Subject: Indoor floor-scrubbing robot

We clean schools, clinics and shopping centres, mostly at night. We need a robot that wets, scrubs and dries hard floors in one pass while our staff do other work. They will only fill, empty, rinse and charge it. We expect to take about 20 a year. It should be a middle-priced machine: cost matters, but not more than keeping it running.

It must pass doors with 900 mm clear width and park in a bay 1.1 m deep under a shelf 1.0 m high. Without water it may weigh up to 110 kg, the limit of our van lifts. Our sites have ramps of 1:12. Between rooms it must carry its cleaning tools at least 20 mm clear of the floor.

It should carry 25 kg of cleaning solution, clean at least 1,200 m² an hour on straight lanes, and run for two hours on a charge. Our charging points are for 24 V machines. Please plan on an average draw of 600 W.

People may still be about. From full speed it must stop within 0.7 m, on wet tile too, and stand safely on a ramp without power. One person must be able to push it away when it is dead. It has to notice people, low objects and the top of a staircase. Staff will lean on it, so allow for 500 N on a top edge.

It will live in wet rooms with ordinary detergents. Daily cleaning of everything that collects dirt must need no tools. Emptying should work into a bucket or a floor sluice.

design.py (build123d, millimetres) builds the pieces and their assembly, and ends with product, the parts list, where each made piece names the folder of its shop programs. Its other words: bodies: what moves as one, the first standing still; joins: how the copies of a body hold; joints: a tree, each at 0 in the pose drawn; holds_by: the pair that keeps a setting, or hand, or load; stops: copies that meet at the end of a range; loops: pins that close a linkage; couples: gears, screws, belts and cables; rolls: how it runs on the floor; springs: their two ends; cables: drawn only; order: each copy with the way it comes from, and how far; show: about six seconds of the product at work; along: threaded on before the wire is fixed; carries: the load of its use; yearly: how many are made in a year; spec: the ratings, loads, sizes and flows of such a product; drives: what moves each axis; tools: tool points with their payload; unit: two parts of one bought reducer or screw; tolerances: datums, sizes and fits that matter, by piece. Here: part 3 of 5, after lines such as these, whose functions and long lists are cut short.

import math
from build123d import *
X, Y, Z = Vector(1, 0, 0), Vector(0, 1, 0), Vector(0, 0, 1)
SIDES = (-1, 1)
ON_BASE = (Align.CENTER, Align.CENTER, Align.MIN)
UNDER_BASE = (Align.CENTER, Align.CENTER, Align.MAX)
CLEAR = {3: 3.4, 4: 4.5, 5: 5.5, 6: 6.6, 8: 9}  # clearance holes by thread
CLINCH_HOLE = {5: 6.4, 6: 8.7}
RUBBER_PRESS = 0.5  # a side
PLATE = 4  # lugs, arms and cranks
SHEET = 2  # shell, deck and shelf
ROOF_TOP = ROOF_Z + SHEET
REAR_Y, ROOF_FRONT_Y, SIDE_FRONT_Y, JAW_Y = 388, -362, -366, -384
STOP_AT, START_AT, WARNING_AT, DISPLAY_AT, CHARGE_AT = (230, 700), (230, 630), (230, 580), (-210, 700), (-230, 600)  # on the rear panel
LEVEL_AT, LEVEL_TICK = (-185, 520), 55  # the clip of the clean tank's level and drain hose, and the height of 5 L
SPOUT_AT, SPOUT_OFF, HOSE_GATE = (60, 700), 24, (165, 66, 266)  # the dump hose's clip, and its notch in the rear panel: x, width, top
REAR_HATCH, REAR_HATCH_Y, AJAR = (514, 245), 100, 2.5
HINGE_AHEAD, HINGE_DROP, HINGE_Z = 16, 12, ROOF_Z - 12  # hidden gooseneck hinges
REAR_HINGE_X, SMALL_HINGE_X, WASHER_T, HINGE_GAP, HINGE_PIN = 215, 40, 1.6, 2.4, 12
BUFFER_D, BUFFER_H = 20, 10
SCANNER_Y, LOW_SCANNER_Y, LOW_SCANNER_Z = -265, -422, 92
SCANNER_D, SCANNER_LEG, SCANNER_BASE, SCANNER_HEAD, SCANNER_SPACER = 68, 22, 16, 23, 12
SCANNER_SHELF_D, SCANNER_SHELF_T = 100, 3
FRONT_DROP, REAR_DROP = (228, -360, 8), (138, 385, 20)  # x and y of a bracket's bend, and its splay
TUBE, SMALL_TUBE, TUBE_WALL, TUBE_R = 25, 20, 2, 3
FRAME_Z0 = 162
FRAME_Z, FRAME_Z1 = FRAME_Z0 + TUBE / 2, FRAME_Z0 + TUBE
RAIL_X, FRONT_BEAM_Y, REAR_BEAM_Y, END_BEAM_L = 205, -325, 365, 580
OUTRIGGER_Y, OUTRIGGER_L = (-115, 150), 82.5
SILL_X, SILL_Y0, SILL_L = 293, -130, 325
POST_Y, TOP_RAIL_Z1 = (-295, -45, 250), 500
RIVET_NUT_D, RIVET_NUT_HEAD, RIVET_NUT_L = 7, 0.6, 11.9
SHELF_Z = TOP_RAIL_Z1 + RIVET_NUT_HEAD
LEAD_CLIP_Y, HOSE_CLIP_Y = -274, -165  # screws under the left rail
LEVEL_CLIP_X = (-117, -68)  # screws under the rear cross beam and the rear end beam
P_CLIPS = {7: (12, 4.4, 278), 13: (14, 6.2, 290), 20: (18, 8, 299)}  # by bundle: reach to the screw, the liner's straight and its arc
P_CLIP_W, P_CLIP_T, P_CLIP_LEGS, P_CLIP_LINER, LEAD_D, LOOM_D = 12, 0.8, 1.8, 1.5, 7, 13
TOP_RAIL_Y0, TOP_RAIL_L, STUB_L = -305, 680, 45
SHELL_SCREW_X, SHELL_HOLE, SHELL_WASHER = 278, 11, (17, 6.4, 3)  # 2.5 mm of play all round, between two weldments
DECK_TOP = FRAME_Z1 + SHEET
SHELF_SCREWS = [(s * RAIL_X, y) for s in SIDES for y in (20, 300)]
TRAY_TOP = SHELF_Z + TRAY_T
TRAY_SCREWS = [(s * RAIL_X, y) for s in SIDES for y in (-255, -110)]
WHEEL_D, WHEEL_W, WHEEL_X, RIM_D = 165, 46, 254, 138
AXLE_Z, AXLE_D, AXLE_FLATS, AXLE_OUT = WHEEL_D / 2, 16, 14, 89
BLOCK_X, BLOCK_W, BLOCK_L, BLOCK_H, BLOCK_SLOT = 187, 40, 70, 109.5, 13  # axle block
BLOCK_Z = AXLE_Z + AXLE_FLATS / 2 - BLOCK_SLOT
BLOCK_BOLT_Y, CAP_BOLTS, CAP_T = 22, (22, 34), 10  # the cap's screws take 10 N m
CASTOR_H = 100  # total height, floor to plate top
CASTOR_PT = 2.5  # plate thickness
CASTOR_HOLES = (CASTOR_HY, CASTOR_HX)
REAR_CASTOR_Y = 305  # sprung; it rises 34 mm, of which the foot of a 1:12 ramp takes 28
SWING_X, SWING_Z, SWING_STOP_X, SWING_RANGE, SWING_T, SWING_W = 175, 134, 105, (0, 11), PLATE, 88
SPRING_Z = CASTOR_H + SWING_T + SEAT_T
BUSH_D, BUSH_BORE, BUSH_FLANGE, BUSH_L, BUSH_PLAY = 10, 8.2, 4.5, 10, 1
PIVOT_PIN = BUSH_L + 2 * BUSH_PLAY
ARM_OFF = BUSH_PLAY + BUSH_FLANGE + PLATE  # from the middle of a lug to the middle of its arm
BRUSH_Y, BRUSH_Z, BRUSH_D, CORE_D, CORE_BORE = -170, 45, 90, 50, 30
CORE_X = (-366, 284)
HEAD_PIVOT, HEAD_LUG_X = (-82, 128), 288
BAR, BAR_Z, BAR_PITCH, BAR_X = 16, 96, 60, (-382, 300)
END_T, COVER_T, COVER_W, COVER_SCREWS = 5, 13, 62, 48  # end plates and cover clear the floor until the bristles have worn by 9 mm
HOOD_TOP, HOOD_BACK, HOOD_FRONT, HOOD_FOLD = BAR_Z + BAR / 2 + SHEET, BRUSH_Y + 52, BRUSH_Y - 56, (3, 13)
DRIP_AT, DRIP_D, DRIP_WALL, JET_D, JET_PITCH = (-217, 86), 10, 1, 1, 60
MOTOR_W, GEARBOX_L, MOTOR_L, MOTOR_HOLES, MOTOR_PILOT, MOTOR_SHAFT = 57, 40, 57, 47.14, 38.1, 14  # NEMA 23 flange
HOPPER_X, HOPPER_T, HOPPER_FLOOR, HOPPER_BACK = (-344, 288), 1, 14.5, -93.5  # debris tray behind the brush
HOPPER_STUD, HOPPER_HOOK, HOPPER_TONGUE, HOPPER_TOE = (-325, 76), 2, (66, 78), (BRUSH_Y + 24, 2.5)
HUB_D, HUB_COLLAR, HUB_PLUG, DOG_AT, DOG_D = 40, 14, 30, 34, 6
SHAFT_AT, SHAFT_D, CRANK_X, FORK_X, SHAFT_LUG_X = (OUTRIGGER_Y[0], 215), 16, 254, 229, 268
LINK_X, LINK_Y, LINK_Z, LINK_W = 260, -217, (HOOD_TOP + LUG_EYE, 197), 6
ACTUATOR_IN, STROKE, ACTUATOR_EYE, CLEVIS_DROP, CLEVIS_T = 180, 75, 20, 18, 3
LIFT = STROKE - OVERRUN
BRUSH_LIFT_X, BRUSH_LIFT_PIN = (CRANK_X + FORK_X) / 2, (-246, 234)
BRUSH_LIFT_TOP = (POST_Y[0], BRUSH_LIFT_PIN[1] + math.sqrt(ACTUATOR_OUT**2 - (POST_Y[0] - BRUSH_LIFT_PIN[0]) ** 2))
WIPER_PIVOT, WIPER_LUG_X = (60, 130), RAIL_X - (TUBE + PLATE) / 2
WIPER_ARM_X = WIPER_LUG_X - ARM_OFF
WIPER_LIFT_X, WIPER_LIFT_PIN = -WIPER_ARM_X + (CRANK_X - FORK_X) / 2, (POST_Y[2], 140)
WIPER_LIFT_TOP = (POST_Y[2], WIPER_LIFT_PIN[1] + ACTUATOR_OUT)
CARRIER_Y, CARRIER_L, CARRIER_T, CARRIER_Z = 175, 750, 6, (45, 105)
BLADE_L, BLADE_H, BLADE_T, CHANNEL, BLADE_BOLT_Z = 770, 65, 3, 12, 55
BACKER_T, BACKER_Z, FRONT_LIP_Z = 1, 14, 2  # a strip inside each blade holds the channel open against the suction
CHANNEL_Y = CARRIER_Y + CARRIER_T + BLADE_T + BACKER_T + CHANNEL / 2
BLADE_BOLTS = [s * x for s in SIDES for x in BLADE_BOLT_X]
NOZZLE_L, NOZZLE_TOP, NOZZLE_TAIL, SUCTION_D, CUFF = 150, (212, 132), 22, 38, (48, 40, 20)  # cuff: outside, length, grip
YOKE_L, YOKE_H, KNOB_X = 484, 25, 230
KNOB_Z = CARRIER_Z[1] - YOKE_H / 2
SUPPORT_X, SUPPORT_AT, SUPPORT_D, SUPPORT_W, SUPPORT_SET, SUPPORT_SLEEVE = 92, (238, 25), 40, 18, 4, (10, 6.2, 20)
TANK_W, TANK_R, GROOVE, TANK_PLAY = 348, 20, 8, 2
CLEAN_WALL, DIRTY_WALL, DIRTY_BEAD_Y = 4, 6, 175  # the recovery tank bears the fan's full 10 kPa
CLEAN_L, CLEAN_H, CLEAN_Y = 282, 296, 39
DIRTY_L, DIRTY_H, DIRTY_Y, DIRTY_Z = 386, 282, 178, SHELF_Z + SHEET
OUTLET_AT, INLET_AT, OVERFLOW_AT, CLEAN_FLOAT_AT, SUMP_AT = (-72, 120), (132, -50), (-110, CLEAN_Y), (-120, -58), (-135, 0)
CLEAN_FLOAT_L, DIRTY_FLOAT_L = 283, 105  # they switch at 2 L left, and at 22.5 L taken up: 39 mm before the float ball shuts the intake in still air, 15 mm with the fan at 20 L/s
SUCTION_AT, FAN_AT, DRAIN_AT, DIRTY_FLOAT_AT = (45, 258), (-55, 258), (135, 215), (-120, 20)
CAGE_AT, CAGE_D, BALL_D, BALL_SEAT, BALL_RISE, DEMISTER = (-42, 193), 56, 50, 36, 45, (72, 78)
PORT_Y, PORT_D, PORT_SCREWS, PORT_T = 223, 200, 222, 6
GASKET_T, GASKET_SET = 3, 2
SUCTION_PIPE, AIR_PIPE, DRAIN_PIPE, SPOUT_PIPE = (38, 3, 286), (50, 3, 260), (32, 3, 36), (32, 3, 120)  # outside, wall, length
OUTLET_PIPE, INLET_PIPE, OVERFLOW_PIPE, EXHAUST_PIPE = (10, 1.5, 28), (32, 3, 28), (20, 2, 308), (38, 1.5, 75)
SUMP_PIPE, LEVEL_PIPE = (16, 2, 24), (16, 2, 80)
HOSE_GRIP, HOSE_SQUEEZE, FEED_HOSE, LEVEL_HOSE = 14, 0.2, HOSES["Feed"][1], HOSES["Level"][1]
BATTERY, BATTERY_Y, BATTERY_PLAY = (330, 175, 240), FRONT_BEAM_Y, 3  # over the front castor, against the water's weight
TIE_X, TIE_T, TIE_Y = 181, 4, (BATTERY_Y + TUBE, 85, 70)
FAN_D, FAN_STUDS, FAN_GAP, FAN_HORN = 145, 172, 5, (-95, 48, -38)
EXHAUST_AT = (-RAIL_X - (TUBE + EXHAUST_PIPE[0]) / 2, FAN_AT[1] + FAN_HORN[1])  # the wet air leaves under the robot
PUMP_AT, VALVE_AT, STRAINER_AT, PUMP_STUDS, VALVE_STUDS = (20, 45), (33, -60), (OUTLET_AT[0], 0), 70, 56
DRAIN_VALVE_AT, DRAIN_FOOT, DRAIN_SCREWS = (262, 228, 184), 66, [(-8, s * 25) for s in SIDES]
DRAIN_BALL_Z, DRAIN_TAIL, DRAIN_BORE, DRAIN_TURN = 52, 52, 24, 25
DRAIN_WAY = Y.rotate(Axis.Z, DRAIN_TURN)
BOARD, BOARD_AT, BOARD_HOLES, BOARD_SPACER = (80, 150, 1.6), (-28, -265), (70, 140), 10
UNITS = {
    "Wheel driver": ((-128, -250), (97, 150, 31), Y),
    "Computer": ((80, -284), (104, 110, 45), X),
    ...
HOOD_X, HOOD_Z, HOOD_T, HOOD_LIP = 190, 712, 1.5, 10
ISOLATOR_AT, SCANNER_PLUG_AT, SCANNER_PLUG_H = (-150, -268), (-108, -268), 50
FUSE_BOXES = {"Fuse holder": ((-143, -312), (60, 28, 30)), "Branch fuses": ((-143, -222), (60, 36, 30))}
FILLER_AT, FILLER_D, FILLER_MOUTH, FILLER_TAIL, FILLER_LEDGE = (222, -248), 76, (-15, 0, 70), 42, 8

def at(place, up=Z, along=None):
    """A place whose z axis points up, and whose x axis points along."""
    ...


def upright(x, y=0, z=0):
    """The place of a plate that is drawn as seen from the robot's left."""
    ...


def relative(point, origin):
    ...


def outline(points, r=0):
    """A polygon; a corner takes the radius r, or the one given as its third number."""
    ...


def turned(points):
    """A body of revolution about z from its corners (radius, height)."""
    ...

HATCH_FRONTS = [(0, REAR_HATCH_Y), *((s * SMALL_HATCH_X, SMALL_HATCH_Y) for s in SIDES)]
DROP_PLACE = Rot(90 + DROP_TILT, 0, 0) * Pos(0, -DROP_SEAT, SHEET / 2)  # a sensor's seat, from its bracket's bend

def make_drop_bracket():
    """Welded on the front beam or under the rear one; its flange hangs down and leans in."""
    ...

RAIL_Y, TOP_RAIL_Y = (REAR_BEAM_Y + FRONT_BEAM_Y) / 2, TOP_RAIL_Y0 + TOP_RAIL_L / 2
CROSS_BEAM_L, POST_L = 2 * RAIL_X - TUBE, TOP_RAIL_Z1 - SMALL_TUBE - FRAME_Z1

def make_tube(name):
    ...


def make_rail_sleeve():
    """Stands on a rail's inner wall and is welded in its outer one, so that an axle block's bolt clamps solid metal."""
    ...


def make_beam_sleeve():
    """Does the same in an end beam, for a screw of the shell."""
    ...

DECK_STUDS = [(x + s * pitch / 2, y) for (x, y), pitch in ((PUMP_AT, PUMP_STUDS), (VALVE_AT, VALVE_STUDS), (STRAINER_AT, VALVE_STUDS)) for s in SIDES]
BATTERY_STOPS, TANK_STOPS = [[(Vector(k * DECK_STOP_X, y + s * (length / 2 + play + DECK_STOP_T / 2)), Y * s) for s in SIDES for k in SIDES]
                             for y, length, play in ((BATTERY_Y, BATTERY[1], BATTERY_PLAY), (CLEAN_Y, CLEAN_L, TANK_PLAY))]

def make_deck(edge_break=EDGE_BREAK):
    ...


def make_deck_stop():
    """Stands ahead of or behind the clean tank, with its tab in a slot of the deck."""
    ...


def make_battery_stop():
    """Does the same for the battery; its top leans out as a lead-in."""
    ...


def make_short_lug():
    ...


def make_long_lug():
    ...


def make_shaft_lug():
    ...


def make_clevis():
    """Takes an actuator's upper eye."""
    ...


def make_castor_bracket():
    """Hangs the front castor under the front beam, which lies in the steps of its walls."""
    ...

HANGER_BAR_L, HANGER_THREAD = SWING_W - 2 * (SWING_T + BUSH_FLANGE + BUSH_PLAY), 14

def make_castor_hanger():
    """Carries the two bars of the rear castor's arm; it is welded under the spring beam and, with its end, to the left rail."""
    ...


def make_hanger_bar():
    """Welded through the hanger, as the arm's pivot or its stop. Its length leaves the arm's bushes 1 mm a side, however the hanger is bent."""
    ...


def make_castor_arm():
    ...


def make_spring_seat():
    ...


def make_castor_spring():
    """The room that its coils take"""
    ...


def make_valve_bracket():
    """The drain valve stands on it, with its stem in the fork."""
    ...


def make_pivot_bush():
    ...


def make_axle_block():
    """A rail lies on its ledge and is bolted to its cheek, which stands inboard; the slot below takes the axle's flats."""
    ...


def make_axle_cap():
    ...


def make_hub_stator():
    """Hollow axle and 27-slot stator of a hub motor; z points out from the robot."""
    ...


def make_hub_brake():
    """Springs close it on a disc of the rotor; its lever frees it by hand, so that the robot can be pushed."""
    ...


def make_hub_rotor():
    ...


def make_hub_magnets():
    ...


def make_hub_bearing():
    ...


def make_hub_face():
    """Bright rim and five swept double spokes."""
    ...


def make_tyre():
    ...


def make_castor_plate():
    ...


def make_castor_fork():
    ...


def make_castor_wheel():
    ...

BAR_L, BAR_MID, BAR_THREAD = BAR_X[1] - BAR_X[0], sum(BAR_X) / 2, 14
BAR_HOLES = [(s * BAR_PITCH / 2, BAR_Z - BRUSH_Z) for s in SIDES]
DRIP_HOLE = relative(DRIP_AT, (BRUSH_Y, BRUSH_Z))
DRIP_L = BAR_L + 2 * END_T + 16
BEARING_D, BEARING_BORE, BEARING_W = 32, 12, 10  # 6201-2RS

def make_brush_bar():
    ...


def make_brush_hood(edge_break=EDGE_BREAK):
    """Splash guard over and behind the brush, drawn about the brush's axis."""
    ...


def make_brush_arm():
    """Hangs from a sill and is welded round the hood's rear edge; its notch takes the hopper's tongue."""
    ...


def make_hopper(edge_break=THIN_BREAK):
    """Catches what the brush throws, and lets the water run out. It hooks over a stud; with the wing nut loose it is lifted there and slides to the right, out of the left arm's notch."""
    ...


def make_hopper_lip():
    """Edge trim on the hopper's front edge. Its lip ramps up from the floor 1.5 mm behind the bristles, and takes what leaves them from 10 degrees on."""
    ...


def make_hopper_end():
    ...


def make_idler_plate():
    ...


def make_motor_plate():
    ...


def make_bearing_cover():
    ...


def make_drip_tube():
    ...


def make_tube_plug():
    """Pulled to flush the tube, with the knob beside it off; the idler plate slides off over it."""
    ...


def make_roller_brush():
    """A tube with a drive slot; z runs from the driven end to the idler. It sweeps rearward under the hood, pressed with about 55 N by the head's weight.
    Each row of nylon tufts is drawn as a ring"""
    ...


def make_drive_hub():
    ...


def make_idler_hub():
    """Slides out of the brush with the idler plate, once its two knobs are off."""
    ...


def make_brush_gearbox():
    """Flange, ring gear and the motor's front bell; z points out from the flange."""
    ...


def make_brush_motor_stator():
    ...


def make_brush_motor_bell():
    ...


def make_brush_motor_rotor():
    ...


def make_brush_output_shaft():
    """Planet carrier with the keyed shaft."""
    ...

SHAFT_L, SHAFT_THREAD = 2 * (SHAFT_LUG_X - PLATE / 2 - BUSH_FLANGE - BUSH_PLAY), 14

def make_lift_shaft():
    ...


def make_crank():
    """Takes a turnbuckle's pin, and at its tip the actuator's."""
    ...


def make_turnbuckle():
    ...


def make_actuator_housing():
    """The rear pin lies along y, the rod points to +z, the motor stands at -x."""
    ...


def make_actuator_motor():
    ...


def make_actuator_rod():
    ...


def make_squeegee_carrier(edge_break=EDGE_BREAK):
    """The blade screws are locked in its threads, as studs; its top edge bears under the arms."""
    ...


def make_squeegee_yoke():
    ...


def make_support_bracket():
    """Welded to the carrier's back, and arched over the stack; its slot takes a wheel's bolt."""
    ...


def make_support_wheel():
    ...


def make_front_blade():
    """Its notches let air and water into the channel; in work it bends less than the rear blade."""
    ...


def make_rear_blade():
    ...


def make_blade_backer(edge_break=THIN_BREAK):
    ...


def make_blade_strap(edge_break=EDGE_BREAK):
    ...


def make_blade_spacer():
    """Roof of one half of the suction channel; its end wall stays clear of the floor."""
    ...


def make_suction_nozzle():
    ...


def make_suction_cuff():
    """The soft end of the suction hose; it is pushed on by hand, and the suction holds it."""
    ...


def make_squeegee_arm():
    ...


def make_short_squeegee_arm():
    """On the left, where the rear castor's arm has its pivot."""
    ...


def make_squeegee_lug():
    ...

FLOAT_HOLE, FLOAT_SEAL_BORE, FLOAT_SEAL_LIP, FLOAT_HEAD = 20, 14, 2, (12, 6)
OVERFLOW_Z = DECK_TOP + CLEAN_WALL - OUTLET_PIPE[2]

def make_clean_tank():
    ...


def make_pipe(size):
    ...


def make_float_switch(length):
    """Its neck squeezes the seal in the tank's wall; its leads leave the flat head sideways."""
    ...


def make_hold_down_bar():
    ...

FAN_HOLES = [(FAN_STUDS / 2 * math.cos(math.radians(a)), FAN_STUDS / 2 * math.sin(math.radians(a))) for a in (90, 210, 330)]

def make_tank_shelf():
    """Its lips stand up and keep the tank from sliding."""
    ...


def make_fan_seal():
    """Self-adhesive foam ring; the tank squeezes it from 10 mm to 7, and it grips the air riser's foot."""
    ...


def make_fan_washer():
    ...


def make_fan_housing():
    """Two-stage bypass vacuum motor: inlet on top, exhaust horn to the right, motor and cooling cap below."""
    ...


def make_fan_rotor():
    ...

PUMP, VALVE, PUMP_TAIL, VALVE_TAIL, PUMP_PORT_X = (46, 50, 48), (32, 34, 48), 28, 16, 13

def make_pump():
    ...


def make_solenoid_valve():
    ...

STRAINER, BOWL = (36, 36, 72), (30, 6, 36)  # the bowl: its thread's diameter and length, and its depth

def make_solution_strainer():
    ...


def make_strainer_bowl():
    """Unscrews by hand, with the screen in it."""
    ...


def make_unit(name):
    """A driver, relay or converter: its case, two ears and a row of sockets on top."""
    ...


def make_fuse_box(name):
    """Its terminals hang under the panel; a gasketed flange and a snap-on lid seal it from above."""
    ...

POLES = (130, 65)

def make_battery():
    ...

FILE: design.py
def make_terminal_boot():
    r = 10 - RUBBER_PRESS
    return turned([(r + 1, 0), (r + 3, 0), (r + 3, 18, 3), (4, 18), (4, 16), (r, 16), (r, 1)])


PANEL_DEEP, DISPLAY = 47, (118, 98, 16)
PANEL_NECK = [(11, 0), (11, -14), (10.5, -14), (10.5, -PANEL_DEEP), (0, -PANEL_DEEP)]  # for a 22 mm hole: the thread, and the contacts behind it
PANEL_COLLAR = [(13, 11), (14.75, 9), (14.75, 0)]


def make_panel_body():
    """The isolator or the charging socket."""
    return turned([(5, 11), *PANEL_COLLAR, *PANEL_NECK, (0, 0), (5, 0), (5, 2), (7.5, 2), (7.5, 5), (5, 5)])


def make_start_button():
    return turned([(0, 3), (11, 3), (11, 11), *PANEL_COLLAR, *PANEL_NECK])


def make_start_button_cap():
    return turned([(0, 3), (5, 3), (5, 7), (10.8, 7), (10.8, 11, 1), (0, 11)])


def make_warning_lamp():
    """A flashing lens, with the buzzer's mouth in its middle."""
    return turned([(0, 14), (2, 14), (2, 22), (12, 22, 5), (12, 11), *PANEL_COLLAR, *PANEL_NECK])


def make_display():
    """Starts a job, and shows the battery, the tanks and why the robot has stopped."""
    w, h, t = DISPLAY
    with BuildPart() as display:
        with BuildSketch():
            RectangleRounded(w, h, 6)
        extrude(amount=t)
        fillet(display.edges().group_by(Axis.Z)[-1], 2)
        with Locations((0, 0, t)):
            Box(71, 53, 2, mode=Mode.SUBTRACT)  # screen
        add(turned([(0, 0), *PANEL_NECK]))
    return display.part


def make_scanner_socket():
    """IEC 61076-2-101, M12, on an M16 x 1.5 neck."""
    return turned([(0, -14), (6, -14), (6, -9), (8, -9), (8, 0), (10, 0), (10, 3), (7.5, 3), (7.5, 13), (6, 13), (6, 4), (0, 4)])


def make_scanner_plug():
    """It passes the roof's grommet."""
    return turned([(0, 5), (6, 5), (6, 13), (7.5, 13), (7.5, 25), (6.5, 25), (6, SCANNER_PLUG_H - 6), (3.5, SCANNER_PLUG_H), (0, SCANNER_PLUG_H)])


def make_isolator_key():
    with BuildPart() as key:
        Cylinder(5, 16, align=ON_BASE)
        with Locations((0, 0, 24)):
            Box(8, 44, 18)
        fillet(key.edges().filter_by(Axis.X), 3)
        with Locations(at((0, 0, 3.5), X)):
            Cylinder(1.5, 14)  # bayonet pin
    return key.part


# Emergency stop button
STOP_D = 22  # threaded body in the hole
STOP_COLLAR = 29.5  # collar diameter
STOP_COLLAR_H = 11  # collar height
STOP_HEAD = 40  # mushroom head diameter
STOP_HEAD_H = 19  # head height
STOP_RISE = 39  # head's top above the panel, without a key
STOP_TRAVEL = 5  # travel to the latch
STOP_KEY_D = 0  # lock barrel in the head, 0 for twist release
STOP_PANEL = 2  # panel thickness that it is drawn for
STOP_MAX_PANEL = 5  # thickest panel
STOP_NUT = 29  # fixing ring diameter
STOP_NUT_H = 6  # fixing ring height
STOP_DEEP = 47  # depth behind the panel's front, without solder tabs
STOP_BLOCK_W = 10  # width of one contact block
STOP_BLOCK_L = 38  # length of the contact blocks
STOP_BLOCKS = 2  # contact blocks side by side
STOP_SCREW = 5.5  # head of a terminal screw, turned from behind (0: solder tabs)
STOP_TERM_W = 0  # solder tab's width (0: screw terminals)
STOP_TERM_T = 0  # solder tab's thickness
STOP_TERM_L = 0  # solder tab's length


def make_stop_body():
    with BuildPart() as body:
        Cylinder(STOP_COLLAR / 2, STOP_COLLAR_H, align=(Align.CENTER, Align.CENTER, Align.MIN))
        fillet(body.edges().group_by(Axis.Z)[-1], 1.2)
        Cylinder(STOP_D / 2, STOP_MAX_PANEL + STOP_NUT_H + 2, rotation=(180, 0, 0), align=(Align.CENTER, Align.CENTER, Align.MIN))
        with Locations((0, 0, STOP_COLLAR_H)):
            Cylinder(0.41 * STOP_D + 0.15, 2 * STOP_TRAVEL + 2, mode=Mode.SUBTRACT)  # the head's stem slides here
    return body.part


def make_stop_head():
    with BuildPart() as head:
        with Locations((0, 0, STOP_RISE - STOP_HEAD_H / 2)):
            Cylinder(STOP_HEAD / 2, STOP_HEAD_H)
        fillet(head.edges().group_by(Axis.Z)[-1], 0.5 * STOP_HEAD_H)
        fillet(head.edges().group_by(Axis.Z)[0], 1.5)
        with Locations((0, 0, STOP_COLLAR_H - 0.8)):
            Cylinder(0.41 * STOP_D, STOP_RISE - STOP_COLLAR_H - 2, align=(Align.CENTER, Align.CENTER, Align.MIN))
        if STOP_KEY_D:
            with Locations((0, 0, STOP_RISE - 1)):
                Cylinder(STOP_KEY_D / 2, 5, align=(Align.CENTER, Align.CENTER, Align.MIN))
            with Locations((0, 0, STOP_RISE + 4)):
                Box(2, 0.55 * STOP_KEY_D, 6, mode=Mode.SUBTRACT)  # keyway
        else:
            with BuildSketch(Plane.XY.offset(STOP_RISE)):  # arrows that show the way to turn
                for a in (0, 120, 240):
                    SlotArc(CenterArc((0, 0), 0.19 * STOP_HEAD, a, 60), 0.035 * STOP_HEAD)
                    with Locations(Location((0.19 * STOP_HEAD * math.cos(math.radians(a)), 0.19 * STOP_HEAD * math.sin(math.radians(a)), 0), (0, 0, a + 30))):
                        RegularPolygon(0.07 * STOP_HEAD, 3)
            extrude(amount=-0.7, mode=Mode.SUBTRACT)
    return head.part


def make_stop_nut():
    with BuildPart() as nut:
        with Locations((0, 0, -STOP_PANEL - STOP_NUT_H / 2)):
            Cylinder(STOP_NUT / 2, STOP_NUT_H)
            with PolarLocations(STOP_NUT / 2, 12):
                Cylinder(0.05 * STOP_NUT, STOP_NUT_H, mode=Mode.SUBTRACT)
            Cylinder(STOP_D / 2, STOP_NUT_H, mode=Mode.SUBTRACT)
    return nut.part


def make_stop_contacts():
    top = -STOP_MAX_PANEL - STOP_NUT_H - 2
    with BuildPart() as contacts:
        with Locations((0, 0, top - 3)):
            Box(STOP_COLLAR, STOP_COLLAR, 6)  # coupling on the body's end
        fillet(contacts.edges().filter_by(Axis.Z), 2)
        with Locations((0, 0, (top - 6 - STOP_DEEP) / 2)):
            with GridLocations(STOP_BLOCK_W, 0, STOP_BLOCKS, 1):
                Box(STOP_BLOCK_W - 0.3, STOP_BLOCK_L, STOP_DEEP + top - 6)
        if STOP_SCREW:
            with GridLocations(STOP_BLOCK_W, STOP_BLOCK_L, STOP_BLOCKS, 2):
                with Locations((0, 0, 8 - STOP_DEEP)):
                    Box(4.5, 12, 4.5, mode=Mode.SUBTRACT)  # the wire goes in at the block's end
            with GridLocations(STOP_BLOCK_W, STOP_BLOCK_L - 10, STOP_BLOCKS, 2):
                with Locations((0, 0, -STOP_DEEP)):
                    Cylinder(STOP_SCREW / 2 + 0.5, 6, mode=Mode.SUBTRACT)
                with Locations((0, 0, 2.2 - STOP_DEEP)):
                    Cylinder(STOP_SCREW / 2, 2.4)  # terminal screw, sunk
                with Locations((0, 0, 1 - STOP_DEEP)):
                    Box(STOP_SCREW, 1, 1.6, mode=Mode.SUBTRACT)
        else:
            with Locations((0, 0, -STOP_DEEP - STOP_TERM_L / 2)):
                with GridLocations(STOP_BLOCK_W, STOP_BLOCK_L - 1.6 * STOP_TERM_W, STOP_BLOCKS, 2):
                    Box(STOP_TERM_W, STOP_TERM_T, STOP_TERM_L)
    return contacts.part


# ---------------------------------------------------------------- Standard parts
def make_ring(outside, bore, height):
    with BuildPart() as ring:
        Cylinder(outside / 2, height, align=ON_BASE)
        Hole(bore / 2)
    return ring.part


def make_pin(d, length):
    """Rod, shank or set screw, from z = 0 down."""
    return turned([(0, 0), (d / 2, 0), (d / 2, 0.5 - length), (d / 2 - 0.5, -length), (0, -length)])


def make_dowel(d, length):
    return turned([(0, 0), (d / 2 - 0.5, 0), (d / 2, 0.5), (d / 2, length - 0.5), (d / 2 - 0.5, length), (0, length)])


def hexagon(flats, z0, z1):
    with BuildPart() as prism:
        with BuildSketch(Plane.XY.offset(z0)):
            RegularPolygon(flats / 2, 6, major_radius=False)
        extrude(amount=z1 - z0)
    return prism.part


def socket_screw(d, length, head, key):
    """A shank, a head from its corners, and a hexagon socket."""
    top = head[-1][1]
    with BuildPart() as screw:
        add(turned([(0, -length), (d / 2 - 0.5, -length), (d / 2, 0.5 - length), *head, (0, top)]))
        add(hexagon(key, 0.45 * top, top), mode=Mode.SUBTRACT)
    return screw.part


def make_cap_screw(d, length):
    r, key = {3: (2.75, 2.5), 4: (3.5, 3), 5: (4.25, 4), 6: (5, 5), 8: (6.5, 6)}[d]
    return socket_screw(d, length, [(d / 2, 0), (r, 0), (r, 0.9 * d), (r - 0.1 * d, d)], key)


def make_button_screw(d, length):
    return socket_screw(d, length, [(d / 2, 0), (0.95 * d, 0), (0.95 * d, 0.08 * d), (0.75 * d, 0.38 * d), (0.4 * d, 0.55 * d)], d / 2 + 0.5)


SHOULDER = {6: (5, 9.5, 10, 4.5, 3), 8: (6, 11, 13, 5.5, 4)}  # ISO 7379: thread, its length, head, its height, key


def make_shoulder_screw(d, length):
    thread, tail, head, high, key = SHOULDER[d]
    return socket_screw(thread, length + tail, [(thread / 2, -length), (d / 2 - 0.01, -length), (d / 2 - 0.01, 0), (head / 2, 0), (head / 2, high)], key)


NUTS = {4: (7, 3.8, 5), 5: (8, 4.7, 6.2), 6: (10, 5.2, 7), 8: (13, 6.8, 9.2)}  # flats, hexagon, height with the insert


def make_hex_bolt(d, length):
    with BuildPart() as bolt:
        add(make_pin(d, length))
        add(hexagon(NUTS[d][0], 0, {6: 4, 8: 5.3}[d]))
    return bolt.part


def make_lock_nut(d):
    flats, high, whole = NUTS[d]
    with BuildPart() as nut:
        add(hexagon(flats, 0, high))
        Cylinder(0.46 * flats, whole, align=ON_BASE)
        Hole(d / 2)
    return nut.part


def make_wing_nut():
    with BuildPart() as nut:
        Cone(5, 4, 6.5, align=ON_BASE)
        with BuildSketch(Plane.XZ):
            wing = [(4.5, 2.3), (9.5, 6), (12.5, 11.5), (8.5, 13), (3, 6.5)]
            add(outline(wing + [(-x, z) for x, z in wing[::-1]]))
        extrude(amount=1, both=True)
        Hole(2.5)
    return nut.part


KNOB_D, KNOB_H, KNOB_HUB, KNOB_INSERT, KNOB_STUD = 32, 21, (12, 10), (7, 13), 12  # DIN 6336; hub and insert: diameter and height


def make_star_knob():
    with BuildPart() as knob:
        with BuildSketch(Plane.XY.offset(KNOB_HUB[1])) as star:
            Circle(KNOB_D / 2)
            with PolarLocations(KNOB_D * 0.56, 7):
                Circle(KNOB_D * 0.15, mode=Mode.SUBTRACT)
            fillet(star.vertices(), KNOB_D * 0.06)
        extrude(amount=KNOB_H - KNOB_HUB[1])
        fillet(knob.edges().group_by(Axis.Z)[-1], 1.5)
        Cylinder(KNOB_HUB[0] / 2, KNOB_HUB[1], align=ON_BASE)
        Cylinder(KNOB_INSERT[0] / 2, KNOB_INSERT[1], align=ON_BASE, mode=Mode.SUBTRACT)
    return knob.part


def make_star_knob_stud():
    with BuildPart() as stud:
        Cylinder(KNOB_INSERT[0] / 2, KNOB_INSERT[1], align=ON_BASE)
        add(make_pin(6, KNOB_STUD))
    return stud.part


def make_clinch_nut(d):
    r, high = {5: (4.35, 2), 6: (5.5, 4)}[d]
    return turned([(d / 2, -0.9), (CLINCH_HOLE[d] / 2, -0.9), (CLINCH_HOLE[d] / 2, 0), (r, 0), (r, high), (d / 2, high)])


def make_stud(length):
    return turned([(0, 0), (2.5, 0), (2.5, length - 0.6), (1.9, length), (0, length)])


def make_rivet_nut():
    """As set in its hole, but for the collar that folds behind the wall"""
    r = RIVET_NUT_D / 2
    return turned([(2.5, -RIVET_NUT_L), (r - 0.4, -RIVET_NUT_L), (r, 0.4 - RIVET_NUT_L), (r, 0), (3.95, 0), (3.95, RIVET_NUT_HEAD), (2.8, RIVET_NUT_HEAD), (2.8, -6.4), (2.5, -6.4)])


def make_p_clip_band(d):
    """The bundle runs along y over the origin; the screw is at +x."""
    reach = P_CLIPS[d][0]
    r, bend = d / 2 + P_CLIP_LINER + P_CLIP_T / 2, 1.5 + P_CLIP_T / 2
    eye, upper = r + P_CLIP_T / 2, P_CLIP_LEGS - P_CLIP_T / 2
    fall = math.degrees(math.asin((eye - upper - bend) / (r + bend)))
    root = (r + bend) * math.cos(math.radians(fall))
    with BuildPart() as band:
        with BuildLine(Plane.XZ) as path:
            Line((reach + P_CLIP_W / 2, P_CLIP_T / 2), (0, P_CLIP_T / 2))
            CenterArc((0, eye), r, -90, -270 - fall)
            CenterArc((root, upper + bend), bend, 180 - fall, 90 + fall)
            Line((root, upper), (reach + P_CLIP_W / 2, upper))
        with BuildSketch(Plane((reach + P_CLIP_W / 2, 0, P_CLIP_T / 2), Y, -X)):
            Rectangle(P_CLIP_W, P_CLIP_T)
        sweep(path=path.line)
        with Locations((reach, 0)):
            Cylinder(5.3 / 2, 10, mode=Mode.SUBTRACT)
        fillet(band.edges().filter_by(Axis.Z).group_by(Axis.X)[-1], 0.4 * P_CLIP_W)
    return band.part

def make_p_clip_liner(d):
    _, run, arc = P_CLIPS[d]
    with BuildPart() as liner:
        with BuildSketch(Plane.YZ) as channel:
            with Locations((0, P_CLIP_LINER / 2)):
                Rectangle(1.2 * P_CLIP_W, 2 * P_CLIP_T + P_CLIP_LINER)
            with Locations((0, P_CLIP_T / 2)):
                Rectangle(P_CLIP_W + 0.1, P_CLIP_T + 0.1, mode=Mode.SUBTRACT)
            with Locations((0, -0.5)):
                Rectangle(P_CLIP_W - 4, 1.2, mode=Mode.SUBTRACT)
        extrude(amount=run)
        revolve(channel.sketch, Axis((0, 0, d / 2 + P_CLIP_LINER + P_CLIP_T), Y), arc)
        split(bisect_by=Plane.XY)
    return liner.part


def make_spout_clip(pipe):
    """Snap-in pipe clip on a foot; the pipe runs along y."""
    r = pipe[0] / 2
    with BuildPart() as clip:
        with BuildSketch(Plane.XZ):
            Rectangle(18, SPOUT_OFF, align=(Align.CENTER, Align.MIN))
            with Locations((0, SPOUT_OFF)):
                Circle(r + 3)
                Circle(r, mode=Mode.SUBTRACT)
                Rectangle(1.7 * r, 2 * r, align=(Align.CENTER, Align.MIN), mode=Mode.SUBTRACT)
        extrude(amount=8, both=True)
        with Locations((0, 0, SPOUT_OFF)):
            CounterBoreHole(CLEAR[4] / 2, 4.5, SPOUT_OFF - 3)
    return clip.part


def make_panel_nut(d, flats, height):
    with BuildPart() as nut:
        add(hexagon(flats, 0, height))
        Hole(d / 2)
    return nut.part


def make_grommet(hole, bore, t, flange, lip=2.2):
    """The panel's upper face lies at z = 0."""
    with BuildPart() as grommet:
        with Locations((0, 0, lip / 2), (0, 0, -t - lip / 2)):
            Cylinder(flange / 2, lip)
        fillet(grommet.edges(), 0.4 * lip)
        Cylinder(hole / 2, t, align=UNDER_BASE)
        Hole(bore / 2)
        fillet(grommet.edges().filter_by(GeomType.CIRCLE).filter_by(lambda e: abs(e.radius - bore / 2) < 0.01), 0.2 * lip)
    return grommet.part


def make_buffer():
    return turned([(0, 0), (BUFFER_D / 2, 0), (BUFFER_D / 2 - 1.6, -BUFFER_H), (0, -BUFFER_H)])


# ---------------------------------------------------------------- Places
def grid(centre, pitch):
    return [(centre[0] + a * pitch[0] / 2, centre[1] + b * pitch[1] / 2) for b in SIDES for a in SIDES]


def actuator_place(x, top, pin):
    way = Vector(0, *relative(pin, top)).normalized()
    return at((x, *top), way, way.cross(X))


def on_brush(x, way=X, y=0, z=0, along=Y):
    return at((x, BRUSH_Y + y, BRUSH_Z + z), way, along)


def facing_front(y):
    return at((0, y, 0), -Y, X)


WHEELS = [at((s * WHEEL_X, 0, AXLE_Z), X * s, Y) for s in SIDES]
CASTORS = [at((0, y, CASTOR_H), Z, -Y) for y in (FRONT_BEAM_Y, REAR_CASTOR_Y)]
CASTOR_BOLTS = grid((0, FRONT_BEAM_Y), CASTOR_HOLES) + grid((0, REAR_CASTOR_Y), CASTOR_HOLES[::-1])
CASTOR_NUT_Z = [CASTOR_H + t for t in [PLATE + SCANNER_SHELF_T] * 2 + [PLATE] * 2 + [SWING_T] * 4]
SWING_PINS = [(Vector(x, REAR_CASTOR_Y + s * HANGER_BAR_L / 2, SWING_Z), Y * s) for x in (SWING_X, SWING_STOP_X) for s in SIDES]
SCANNERS = [at((0, SCANNER_Y, ROOF_TOP + SCANNER_SPACER)), at((0, LOW_SCANNER_Y, LOW_SCANNER_Z), Z, -Y)]
DROP_BRACKETS = [at((s * x, y, z), Z, (X * ahead).rotate(Axis.Z, s * ahead * splay))
                 for (x, y, splay), z, ahead in ((FRONT_DROP, FRAME_Z1 + SHEET / 2, 1), (REAR_DROP, FRAME_Z0 - SHEET / 2, -1)) for s in SIDES]
SUPPORTS = [at((s * (SUPPORT_X + PLATE / 2), *SUPPORT_AT), X * s) for s in SIDES]
KNOBS = [at((s * KNOB_X, CARRIER_Y + CARRIER_T, KNOB_Z), Y) for s in SIDES] + [on_brush(BAR_X[0] - END_T, -X, *p) for p in BAR_HOLES]  # on the squeegee bar and the idler plate
CUFF_Z = NOZZLE_TOP[1] - CUFF[2]
DROP_SENSORS = [b * DROP_PLACE for b in DROP_BRACKETS]
HATCHES = [Location((x, y - HINGE_AHEAD, HINGE_Z), (tilt, 0, 0)) for (x, y), tilt in zip(HATCH_FRONTS, (AJAR, 0, 0))]
HINGE_X = (REAR_HINGE_X, SMALL_HINGE_X, SMALL_HINGE_X)
HINGES = [(h.position + X * s * x, X * s) for h, x in zip(HATCHES, HINGE_X) for s in SIDES]
BUFFER_Y = REAR_HATCH_Y - HINGE_AHEAD + BUFFER_H / math.tan(math.radians(AJAR)) + BUFFER_D / 2 - 2
ACTUATORS = [actuator_place(BRUSH_LIFT_X, BRUSH_LIFT_TOP, BRUSH_LIFT_PIN), actuator_place(WIPER_LIFT_X, WIPER_LIFT_TOP, WIPER_LIFT_PIN)]
# The face that each pivot screw seats on, and the way to its head: brush head, squeegee, lift shaft, lower turnbuckle eyes
PIVOTS = ([(Vector(s * (HEAD_LUG_X + PLATE / 2), *HEAD_PIVOT), X * s) for s in SIDES] + [(Vector(s * (WIPER_LUG_X - PLATE / 2), *WIPER_PIVOT), -X * s) for s in SIDES]
          + [(Vector(s * SHAFT_L / 2, *SHAFT_AT), X * s) for s in SIDES] + [(Vector(s * (CRANK_X + PLATE / 2), LINK_Y, LINK_Z[0]), X * s) for s in SIDES])
LINK_PINS = [(Vector(s * (CRANK_X - PLATE / 2 - 0.5), LINK_Y, LINK_Z[1]), X * s) for s in SIDES]
ACTUATOR_PINS = [(Vector(BRUSH_LIFT_X, *BRUSH_LIFT_TOP), X), (Vector(BRUSH_LIFT_X, *BRUSH_LIFT_PIN), X), (Vector(WIPER_LIFT_X, *WIPER_LIFT_TOP), X), (Vector(WIPER_LIFT_X, *WIPER_LIFT_PIN), -X)]
SHELL_SCREWS = [(s * SHELL_SCREW_X, y) for y in (FRONT_BEAM_Y, REAR_BEAM_Y) for s in SIDES]
# Each hold-down bar: y, the underside of its floor, the underside of the bar
TIES = list(zip(TIE_Y, (FRAME_Z1, FRAME_Z1, SHELF_Z), (DECK_TOP + BATTERY[2], DECK_TOP + CLEAN_H - GROOVE, DIRTY_Z + DIRTY_H - GROOVE)))
CLEAN_TOP_Z, DIRTY_TOP_Z, FAN_Z = DECK_TOP + CLEAN_H, DIRTY_Z + DIRTY_H, SHELF_Z - FAN_GAP
SUCTION_Z, FAN_PLACES = DIRTY_Z - 32, [(FAN_AT[0] + x, FAN_AT[1] + y) for x, y in FAN_HOLES]
BACK = REAR_Y + 2 * SHEET
STOP, CHARGER, START, WARNING, SCREEN, *SPOUT_CLIPS = [at((x, BACK, z), Y) for x, z in (STOP_AT, CHARGE_AT, START_AT, WARNING_AT, DISPLAY_AT, SPOUT_AT, LEVEL_AT)]
ISOLATOR, SCANNER_SOCKET = [at((*p, HOOD_Z)) for p in (ISOLATOR_AT, SCANNER_PLUG_AT)]
FILLER_TOP = Vector(*FILLER_AT, HOOD_Z) + FILLER_MOUTH
AIR_Z = FAN_Z + 1
BASKET_AT, CAGE_TOP = Vector(*SUCTION_AT, SUCTION_Z + SUCTION_PIPE[2]), Vector(*CAGE_AT, AIR_Z + AIR_PIPE[2])
DRAIN_BALL = Vector(DRAIN_VALVE_AT) + Z * DRAIN_BALL_Z
SPOUT_FOOT, LEVEL_FOOT = [(x, BACK + SPOUT_OFF, z - pipe[2] / 2) for (x, z), pipe in ((SPOUT_AT, SPOUT_PIPE), (LEVEL_AT, LEVEL_PIPE))]
PORT_Z = DIRTY_TOP_Z + GASKET_SET + PORT_T
BLOCK_BOLTS = [(Vector(s * RAIL_X, k * BLOCK_BOLT_Y, FRAME_Z), X * s) for s in SIDES for k in SIDES]
CLIP_SCREWS = ([at((x, y, DIRTY_Z), Z, -X * x) for x, y in SHELF_SCREWS] + [at((RAIL_X, y, FRAME_Z0 - RIVET_NUT_HEAD), -Z, -Y) for y in (LEAD_CLIP_Y, HOSE_CLIP_Y)]
               + [at((x, y, FRAME_Z0 - RIVET_NUT_HEAD), -Z, X) for x, y in zip(LEVEL_CLIP_X, (OUTRIGGER_Y[1], REAR_BEAM_Y))])
CLIPS = [screw * Pos(-P_CLIPS[d][0], 0, 0) for screw, d in zip(CLIP_SCREWS, [LOOM_D] * 4 + [LEAD_D, FEED_HOSE] + [LEVEL_HOSE] * 2)]
LOOM_CLIPS, (LEAD_CLIP, HOSE_CLIP), LEVEL_CLIPS = CLIPS[:4], CLIPS[4:6], CLIPS[6:]
FEED_Z, STRAINER_Z = [FRAME_Z1 + 12 - body[2] for body in (PUMP, STRAINER)]
# Hose tails by hose: the tip, the way that it points, the side of its clip's screw, and the piece that has it
TAILS = {
    "Feed": {
        "tank outlet": ((*OUTLET_AT, DECK_TOP + CLEAN_WALL - OUTLET_PIPE[2]), -Z, -X, "Outlet spigot-1"),
        "pump inlet": ((PUMP_AT[0] - PUMP_PORT_X, PUMP_AT[1] - PUMP[1] / 2 - PUMP_TAIL, FEED_Z), -Y, -X, "Solution pump-1"),
        "pump outlet": ((PUMP_AT[0] + PUMP_PORT_X, PUMP_AT[1] - PUMP[1] / 2 - PUMP_TAIL, FEED_Z), -Y, X, "Solution pump-1"),
        "valve inlet": ((VALVE_AT[0], VALVE_AT[1] + VALVE[1] / 2 + VALVE_TAIL, FEED_Z), Y, X, "Solenoid valve-1"),
        "valve outlet": ((VALVE_AT[0], VALVE_AT[1] - VALVE[1] / 2 - VALVE_TAIL, FEED_Z), -Y, X, "Solenoid valve-1"),
        "drip tube": ((BAR_X[0] - END_T + DRIP_L, *DRIP_AT), X, -Y, "Drip tube-1"),
        **{f"strainer {end}": ((STRAINER_AT[0], STRAINER_AT[1] + s * (STRAINER[1] / 2 + VALVE_TAIL), STRAINER_Z), Y * s, -X, "Solution strainer-1") for end, s in (("inlet", 1), ("outlet", -1))},
    },
    "Drain": {
        "tank drain": ((*DRAIN_AT, DIRTY_Z + DIRTY_WALL - DRAIN_PIPE[2]), -Z, Y, "Drain spigot-1"),
        "drain inlet": (DRAIN_BALL + Z * DRAIN_TAIL, Z, -Y, "Drain valve-1"),
        "drain outlet": (DRAIN_BALL + DRAIN_WAY * DRAIN_TAIL, DRAIN_WAY, Z, "Drain valve-1"),
        "spout": (SPOUT_FOOT, -Z, X, "Drain spout-1"),
    },
    "Fill": {"filler": ((*FILLER_AT, HOOD_Z - FILLER_TAIL), -Z, -Y, "Filler neck-1"), "tank inlet": ((*INLET_AT, CLEAN_TOP_Z - CLEAN_WALL + INLET_PIPE[2]), Z, X, "Inlet spigot-1")},
    "Suction": {
        "riser": ((*SUCTION_AT, SUCTION_Z), -Z, Y, "Suction riser-1"),
        "horn": (Vector(*FAN_AT, FAN_Z) + FAN_HORN, -X, Y, "Suction fan housing-1"),
        "exhaust": ((*EXHAUST_AT, FRAME_Z0 + EXHAUST_PIPE[2]), Z, Y, "Exhaust stub-1"),
    },
    "Level": {"sump": ((*SUMP_AT, DECK_TOP + CLEAN_WALL - SUMP_PIPE[2]), -Z, -Y, "Sump spigot-1"), "level spout": (LEVEL_FOOT, -Z, X, "Level spout-1")},
}
on_tails = lambda kind, z=0: [at(*tail[:3]) * Pos(0, 0, z - HOSE_GRIP) for tail in TAILS[kind].values()]
BOARD_Z, REAR_BLADE_Y = TRAY_TOP + BOARD_SPACER, CHANNEL_Y + CHANNEL / 2 + BACKER_T
GEARBOX = on_brush(BAR_X[1] + END_T, along=Z)


def copies(shape, places):
    return [place * shape for place in places]


if __name__ == "__main__":
    lock_nut = {d: make_lock_nut(d) for d in NUTS}
    unit = lambda name: at((*UNITS[name][0], TRAY_TOP)) * make_unit(name)
    fuse_box = lambda name: at((*FUSE_BOXES[name][0], HOOD_Z)) * make_fuse_box(name)
    assembly = Compound(children=[
        # Frame
        *copies(make_tube("End beam"), [at((0, y, FRAME_Z)) for y in (FRONT_BEAM_Y, REAR_BEAM_Y)]),  # End beam
        *copies(make_tube("Rail"), [at((s * RAIL_X, RAIL_Y, FRAME_Z), Z * s, Y) for s in SIDES]),  # Rail
        *copies(make_rail_sleeve(), [at(p - way * (TUBE / 2 - TUBE_WALL), way) for p, way in BLOCK_BOLTS]),  # Rail sleeve
        *copies(make_beam_sleeve(), [at((*p, FRAME_Z0)) for p in SHELL_SCREWS]),  # Beam sleeve
        *copies(make_tube("Cross beam"), [at((0, y, FRAME_Z)) for y in OUTRIGGER_Y]),  # Cross beam
        at((0, REAR_CASTOR_Y, FRAME_Z + TUBE)) * make_tube("Spring beam"),  # Spring beam-1
        *copies(make_tube("Outrigger"), [at((s * (RAIL_X + (TUBE + OUTRIGGER_L) / 2), y, FRAME_Z)) for s in SIDES for y in OUTRIGGER_Y]),  # Outrigger
        *copies(make_tube("Sill"), [at((s * SILL_X, SILL_Y0 + SILL_L / 2, FRAME_Z0 - SMALL_TUBE / 2), Z, Y) for s in SIDES]),  # Sill
        *copies(make_tube("Post"), [at((s * RAIL_X, y, FRAME_Z1 + POST_L / 2), Y, Z) for s in SIDES for y in POST_Y]),  # Post
        *copies(make_tube("Top rail"), [at((s * RAIL_X, TOP_RAIL_Y, TOP_RAIL_Z1 - SMALL_TUBE / 2), Z, Y) for s in SIDES]),  # Top rail
        *copies(make_tube("Stub"), [at((s * RAIL_X + (SMALL_TUBE + STUB_L) / 2, y, z + CLEVIS_DROP + SMALL_TUBE / 2)) for s, (y, z) in ((1, BRUSH_LIFT_TOP), (-1, WIPER_LIFT_TOP))]),  # Stub
        *copies(make_clevis(), [at(a.position) for a in ACTUATORS]),  # Clevis
        at((0, 0, FRAME_Z1)) * make_deck(),  # Deck-1
        *copies(make_deck_stop(), [at(foot + Z * DECK_TOP, -Y) for foot, _ in TANK_STOPS]),  # Deck stop
        *copies(make_battery_stop(), [at(foot + Z * DECK_TOP, Z, way.cross(Z)) for foot, way in BATTERY_STOPS]),  # Battery stop
        *copies(make_rivet_nut(), [at((*p, TOP_RAIL_Z1)) for p in SHELF_SCREWS + TRAY_SCREWS] + [c * Pos(0, 0, -RIVET_NUT_HEAD) for c in CLIP_SCREWS[4:]]),  # Rivet nut
        *copies(make_short_lug(), [upright(s * HEAD_LUG_X, *HEAD_PIVOT) for s in SIDES] + [at((s * CRANK_X, LINK_Y, LINK_Z[0]), X, -Y) for s in SIDES]),  # Short lug
        *copies(make_long_lug(), [upright(s * WIPER_LUG_X, *WIPER_PIVOT) for s in SIDES]),  # Long lug
        *copies(make_shaft_lug(), [at((s * SHAFT_LUG_X, *SHAFT_AT), X, -Y) for s in SIDES]),  # Shaft lug
        at((0, FRONT_BEAM_Y, CASTOR_H)) * make_castor_bracket(),  # Castor bracket-1
        at((SWING_X, REAR_CASTOR_Y, SWING_Z)) * make_castor_hanger(),  # Castor hanger-1
        *copies(make_hanger_bar(), [at((x, REAR_CASTOR_Y, SWING_Z), Y) for x in (SWING_X, SWING_STOP_X)]),  # Hanger bar
        at(DRAIN_VALVE_AT) * make_valve_bracket(),  # Valve bracket-1
        at((*EXHAUST_AT, FRAME_Z0)) * make_pipe(EXHAUST_PIPE),  # Exhaust stub-1
        *copies(make_drop_bracket(), DROP_BRACKETS),  # Drop sensor bracket
        # Drive wheels
        *copies(make_axle_block(), [at((s * BLOCK_X, 0, BLOCK_Z), Z, -X * s) for s in SIDES]),  # Axle block
        *copies(make_axle_cap(), [at((s * BLOCK_X, 0, AXLE_Z - AXLE_FLATS / 2)) for s in SIDES]),  # Axle cap
        *copies(make_hex_bolt(8, 65), [at(p - way * (RAIL_X - BLOCK_X + BLOCK_W / 2), -way) for p, way in BLOCK_BOLTS]),  # Block bolt
        *copies(lock_nut[8], [at(p + way * (TUBE / 2 + TUBE_WALL), way) for p, way in BLOCK_BOLTS]),  # Block nut
        *copies(make_cap_screw(8, 25), [at((*p, AXLE_Z - AXLE_FLATS / 2 - CAP_T), -Z) for s in SIDES for p in grid((s * BLOCK_X, 0), CAP_BOLTS)]),  # Axle cap screw
        *copies(make_hub_stator(), WHEELS),  # Hub motor stator
        *copies(make_hub_brake(), WHEELS),  # Hub motor brake
        *copies(make_hub_rotor(), WHEELS),  # Hub motor rotor
        *copies(make_hub_magnets(), WHEELS),  # Hub motor magnets
        *copies(make_hub_bearing(), [w * Pos(0, 0, z) for w in WHEELS for z in (-22, 12)]),  # Hub motor bearing
        *copies(make_hub_face(), WHEELS),  # Wheel face
        *copies(make_tyre(), WHEELS),  # Tyre
        # Castors
        *copies(make_castor_plate(), [CASTORS[0], at(CASTORS[1].position)]),  # Castor plate
        *copies(make_castor_fork(), CASTORS),  # Castor fork
        *copies(make_castor_wheel(), CASTORS),  # Castor wheel
        *copies(make_hex_bolt(8, 20), [at((*p, CASTOR_H - CASTOR_PT), -Z) for p in CASTOR_BOLTS]),  # Castor bolt
        *copies(lock_nut[8], [at((*p, z)) for p, z in zip(CASTOR_BOLTS, CASTOR_NUT_Z)]),  # Castor nut
        at((SWING_X, REAR_CASTOR_Y, SWING_Z)) * make_castor_arm(),  # Castor arm-1
        *copies(make_shoulder_screw(8, PIVOT_PIN), [at(p + way * PIVOT_PIN, way) for p, way in SWING_PINS]),  # Castor arm screw
        *copies(make_spring_seat(), [at((0, REAR_CASTOR_Y, CASTOR_H + SWING_T)), at((0, REAR_CASTOR_Y, FRAME_Z1), -Z)]),  # Spring seat
        at((0, REAR_CASTOR_Y, SPRING_Z)) * make_castor_spring(),  # Castor spring-1
        # Brush head
        *copies(make_brush_bar(), [at((BAR_MID, BRUSH_Y + y, BAR_Z)) for y, _ in BAR_HOLES]),  # Brush bar
        at((BAR_MID, BRUSH_Y, BRUSH_Z)) * make_brush_hood(),  # Brush hood-1
        *copies(make_brush_arm(), [upright(s * (HEAD_LUG_X + ARM_OFF), *HEAD_PIVOT) for s in SIDES]),  # Brush arm
        on_brush(BAR_X[0] - END_T) * make_idler_plate(),  # Idler plate-1
        on_brush(BAR_X[1]) * make_motor_plate(),  # Motor plate-1
        *copies(make_hex_bolt(6, 16), [on_brush(BAR_X[1] + END_T, X, *p) for p in BAR_HOLES]),  # End plate bolt
        on_brush(BAR_X[0] - END_T) * make_bearing_cover(),  # Bearing cover-1
        *copies(make_button_screw(5, 20), [on_brush(BAR_X[0] - END_T - COVER_T, -X, *p) for p in grid((0, 0), (COVER_SCREWS, COVER_SCREWS))]),  # Cover screw
        on_brush(BAR_X[0] - END_T, -X) * make_ring(BEARING_D, 18.4, BEARING_W),  # Idler bearing outer ring-1
        on_brush(BAR_X[0] - END_T, -X) * make_ring(18.36, BEARING_BORE, BEARING_W),  # Idler bearing inner ring-1
        on_brush(CORE_X[0], -X) * make_idler_hub(),  # Idler hub-1
        on_brush(CORE_X[1], -X, along=Z) * make_roller_brush(),  # Roller brush-1
        on_brush(CORE_X[1] + HUB_COLLAR, -X, along=Z) * make_drive_hub(),  # Drive hub-1
        on_brush(CORE_X[1] + HUB_COLLAR - DOG_AT, Z, z=-20) * make_dowel(DOG_D, 40),  # Drive pin-1
        on_brush(CORE_X[1] + HUB_COLLAR / 2, Z, z=19) * make_pin(5, 10),  # Hub set screw-1
        GEARBOX * make_brush_gearbox(),  # Brush gearbox-1
        GEARBOX * make_brush_motor_stator(),  # Brush motor stator-1
        GEARBOX * make_brush_motor_bell(),  # Brush motor bell-1
        GEARBOX * make_brush_motor_rotor(),  # Brush motor rotor-1
        GEARBOX * make_brush_output_shaft(),  # Brush output shaft-1
        *copies(make_cap_screw(5, 12), [on_brush(BAR_X[1], -X, *p) for p in grid((0, 0), (MOTOR_HOLES, MOTOR_HOLES))]),  # Gearbox screw
        on_brush(BAR_X[0] - END_T, X, *DRIP_HOLE) * make_drip_tube(),  # Drip tube-1
        on_brush(BAR_X[0] - END_T, X, *DRIP_HOLE) * make_tube_plug(),  # Drip tube plug-1
        Location() * make_hopper(),  # Hopper-1
        Location() * make_hopper_lip(),  # Hopper lip-1
        *copies(make_hopper_end(), [upright(x + s * HOPPER_T / 2) for s, x in zip(SIDES, HOPPER_X)]),  # Hopper end
        at((HOPPER_STUD[0], HOOD_BACK - SHEET, HOPPER_STUD[1]), Y) * make_stud(12),  # Hopper stud-1
        at((HOPPER_STUD[0], HOOD_BACK + HOPPER_T, HOPPER_STUD[1]), Y) * make_wing_nut(),  # Hopper nut-1
        # Lifts
        upright(0, *SHAFT_AT) * make_lift_shaft(),  # Lift shaft-1
        *copies(make_crank(), [upright(x, *SHAFT_AT) for x in (-CRANK_X, FORK_X, CRANK_X)]),  # Crank
        *copies(make_turnbuckle(), [upright(s * LINK_X, LINK_Y, LINK_Z[0]) for s in SIDES]),  # Turnbuckle
        *copies(make_pivot_bush(), [at(p + way * BUSH_PLAY, way) for p, way in PIVOTS[:6] + SWING_PINS[:2]]),  # Pivot bush
        *copies(make_shoulder_screw(8, PIVOT_PIN), [at(p + way * PIVOT_PIN, way) for p, way in PIVOTS]),  # Pivot screw
        *copies(lock_nut[6], [at(p - way * PLATE, -way) for p, way in PIVOTS[:4] + PIVOTS[6:]]),  # Pivot nut
        *copies(make_shoulder_screw(8, PIVOT_PIN), [at(p + way * PIVOT_PIN, way) for p, way in LINK_PINS]),  # Link screw
        *copies(lock_nut[6], [at(p, -way) for p, way in LINK_PINS]),  # Link nut
        *copies(make_actuator_housing(), ACTUATORS),  # Actuator housing
        *copies(make_actuator_motor(), [a * Pos(-38, 0, 44) for a in ACTUATORS]),  # Actuator motor
        *copies(make_actuator_rod(), [a * Pos(0, 0, LIFT) for a in ACTUATORS]),  # Actuator rod
        *copies(make_shoulder_screw(6, 30), [at(p + way * 15, way) for p, way in ACTUATOR_PINS]),  # Actuator screw
        *copies(lock_nut[5], [at(p - way * 15, -way) for p, way in ACTUATOR_PINS]),  # Actuator nut
        # Squeegee
        facing_front(CARRIER_Y) * make_squeegee_carrier(),  # Squeegee carrier-1
        at((0, CARRIER_Y - CARRIER_T / 2, KNOB_Z)) * make_squeegee_yoke(),  # Squeegee yoke-1
        *copies(make_star_knob(), KNOBS),  # Star knob
        *copies(make_star_knob_stud(), KNOBS),  # Star knob stud
        *copies(make_support_bracket(), [upright(s * SUPPORT_X) for s in SIDES]),  # Support bracket
        *copies(make_ring(*SUPPORT_SLEEVE), SUPPORTS),  # Support wheel sleeve
        *copies(make_support_wheel(), [p * Pos(0, 0, SUPPORT_SLEEVE[2] / 2) for p in SUPPORTS]),  # Support wheel
        *copies(make_ring(12, 6.4, WASHER_T), [p * Pos(0, 0, SUPPORT_SLEEVE[2]) for p in SUPPORTS]),  # Support washer
        *copies(make_hex_bolt(6, 35), [p * Pos(0, 0, SUPPORT_SLEEVE[2] + WASHER_T) for p in SUPPORTS]),  # Support bolt
        *copies(lock_nut[6], [p * at((0, 0, -PLATE), -Z) for p in SUPPORTS]),  # Support nut
        upright(-WIPER_ARM_X, *WIPER_PIVOT) * make_squeegee_arm(),  # Squeegee arm-1
        upright(WIPER_ARM_X, *WIPER_PIVOT) * make_short_squeegee_arm(),  # Short squeegee arm-1
        upright(2 * WIPER_LIFT_X + WIPER_ARM_X, *WIPER_PIVOT) * make_squeegee_lug(),  # Squeegee lug-1
        facing_front(CARRIER_Y + CARRIER_T) * make_front_blade(),  # Front blade-1
        *copies(make_blade_backer(), [facing_front(y) for y in (CARRIER_Y + CARRIER_T + BLADE_T, REAR_BLADE_Y - BACKER_T)]),  # Blade backer
        *copies(make_blade_spacer(), [at((0, CHANNEL_Y, 0), -Y * s, X * s) for s in SIDES]),  # Blade spacer
        at((0, CHANNEL_Y, 0)) * make_suction_nozzle(),  # Suction nozzle-1
        at((0, NOZZLE_TOP[0], CUFF_Z)) * make_suction_cuff(),  # Suction cuff-1
        facing_front(REAR_BLADE_Y) * make_rear_blade(),  # Rear blade-1
        facing_front(REAR_BLADE_Y + BLADE_T) * make_blade_strap(),  # Blade strap-1
        *copies(make_button_screw(5, 35), [at((x, CARRIER_Y, BLADE_BOLT_Z), -Y) for x in BLADE_BOLTS]),  # Blade screw
        *copies(make_wing_nut(), [at((x, REAR_BLADE_Y + BLADE_T + SHEET, BLADE_BOLT_Z), Y) for x in BLADE_BOLTS]),  # Wing nut

        # Solution feed and battery
        *copies(make_stud(12), [at((*p, DECK_TOP), -Z) for p in DECK_STUDS]),  # Deck stud
        at((*PUMP_AT, FRAME_Z1)) * make_pump(),  # Solution pump-1
        at((*VALVE_AT, FRAME_Z1)) * make_solenoid_valve(),  # Solenoid valve-1
        at((*STRAINER_AT, FRAME_Z1)) * make_solution_strainer(),  # Solution strainer-1
        at((*STRAINER_AT, FRAME_Z1 - STRAINER[2])) * make_strainer_bowl(),  # Strainer bowl-1
        *copies(lock_nut[5], [at((*p, FRAME_Z1 - 3), -Z) for p in DECK_STUDS]),  # Pump nut
        at((0, BATTERY_Y, DECK_TOP)) * make_battery(),  # Battery-1
        *copies(make_terminal_boot(), [at((s * POLES[0], BATTERY_Y + POLES[1], DECK_TOP + BATTERY[2])) for s in SIDES]),  # Terminal boot
        at((0, CLEAN_Y, DECK_TOP)) * make_clean_tank(),  # Clean tank-1
        at((*OUTLET_AT, DECK_TOP + CLEAN_WALL), -Z) * make_pipe(OUTLET_PIPE),  # Outlet spigot-1
        at((*SUMP_AT, DECK_TOP + CLEAN_WALL), -Z) * make_pipe(SUMP_PIPE),  # Sump spigot-1
        at((*INLET_AT, CLEAN_TOP_Z - CLEAN_WALL)) * make_pipe(INLET_PIPE),  # Inlet spigot-1
        at((*OVERFLOW_AT, OVERFLOW_Z)) * make_pipe(OVERFLOW_PIPE),  # Overflow pipe-1
        at((*CLEAN_FLOAT_AT, CLEAN_TOP_Z)) * make_grommet(FLOAT_HOLE, FLOAT_SEAL_BORE, CLEAN_WALL, FLOAT_HOLE + 3, FLOAT_SEAL_LIP),  # Long float seal-1
        at((*CLEAN_FLOAT_AT, CLEAN_TOP_Z + FLOAT_SEAL_LIP)) * make_float_switch(CLEAN_FLOAT_L),  # Long float switch-1
        *copies(make_hold_down_bar(), [at((0, y, top)) for y, _, top in TIES]),  # Hold-down bar
        *copies(make_pin(6, 265), [at((s * TIE_X, TIE_Y[0], FRAME_Z1 - 9), -Z) for s in SIDES]),  # Short tie rod
        *copies(make_pin(6, 313), [at((s * TIE_X, TIE_Y[1], FRAME_Z1 - 9), -Z) for s in SIDES]),  # Long tie rod
        *copies(make_pin(6, 300), [at((s * TIE_X, TIE_Y[2], SHELF_Z - 9), -Z) for s in SIDES]),  # Upper tie rod
        *copies(lock_nut[6], [at((s * TIE_X, y, z), way) for y, floor, top in TIES for z, way in ((floor, -Z), (top + TIE_T, Z)) for s in SIDES]),  # Tie nut
        # Recovery
        at((0, 0, SHELF_Z)) * make_tank_shelf(),  # Tank shelf-1
        *copies(make_stud(20), [at((*p, DIRTY_Z), -Z) for p in FAN_PLACES]),  # Fan stud
        *copies(make_fan_washer(), [at((*p, FAN_Z)) for p in FAN_PLACES]),  # Fan washer
        at((*FAN_AT, FAN_Z)) * make_fan_housing(),  # Suction fan housing-1
        at((*FAN_AT, FAN_Z)) * make_fan_rotor(),  # Suction fan rotor-1
        *copies(lock_nut[5], [at((*p, FAN_Z - 4), -Z) for p in FAN_PLACES]),  # Fan nut
        at((*FAN_AT, FAN_Z)) * make_fan_seal(),  # Fan seal-1
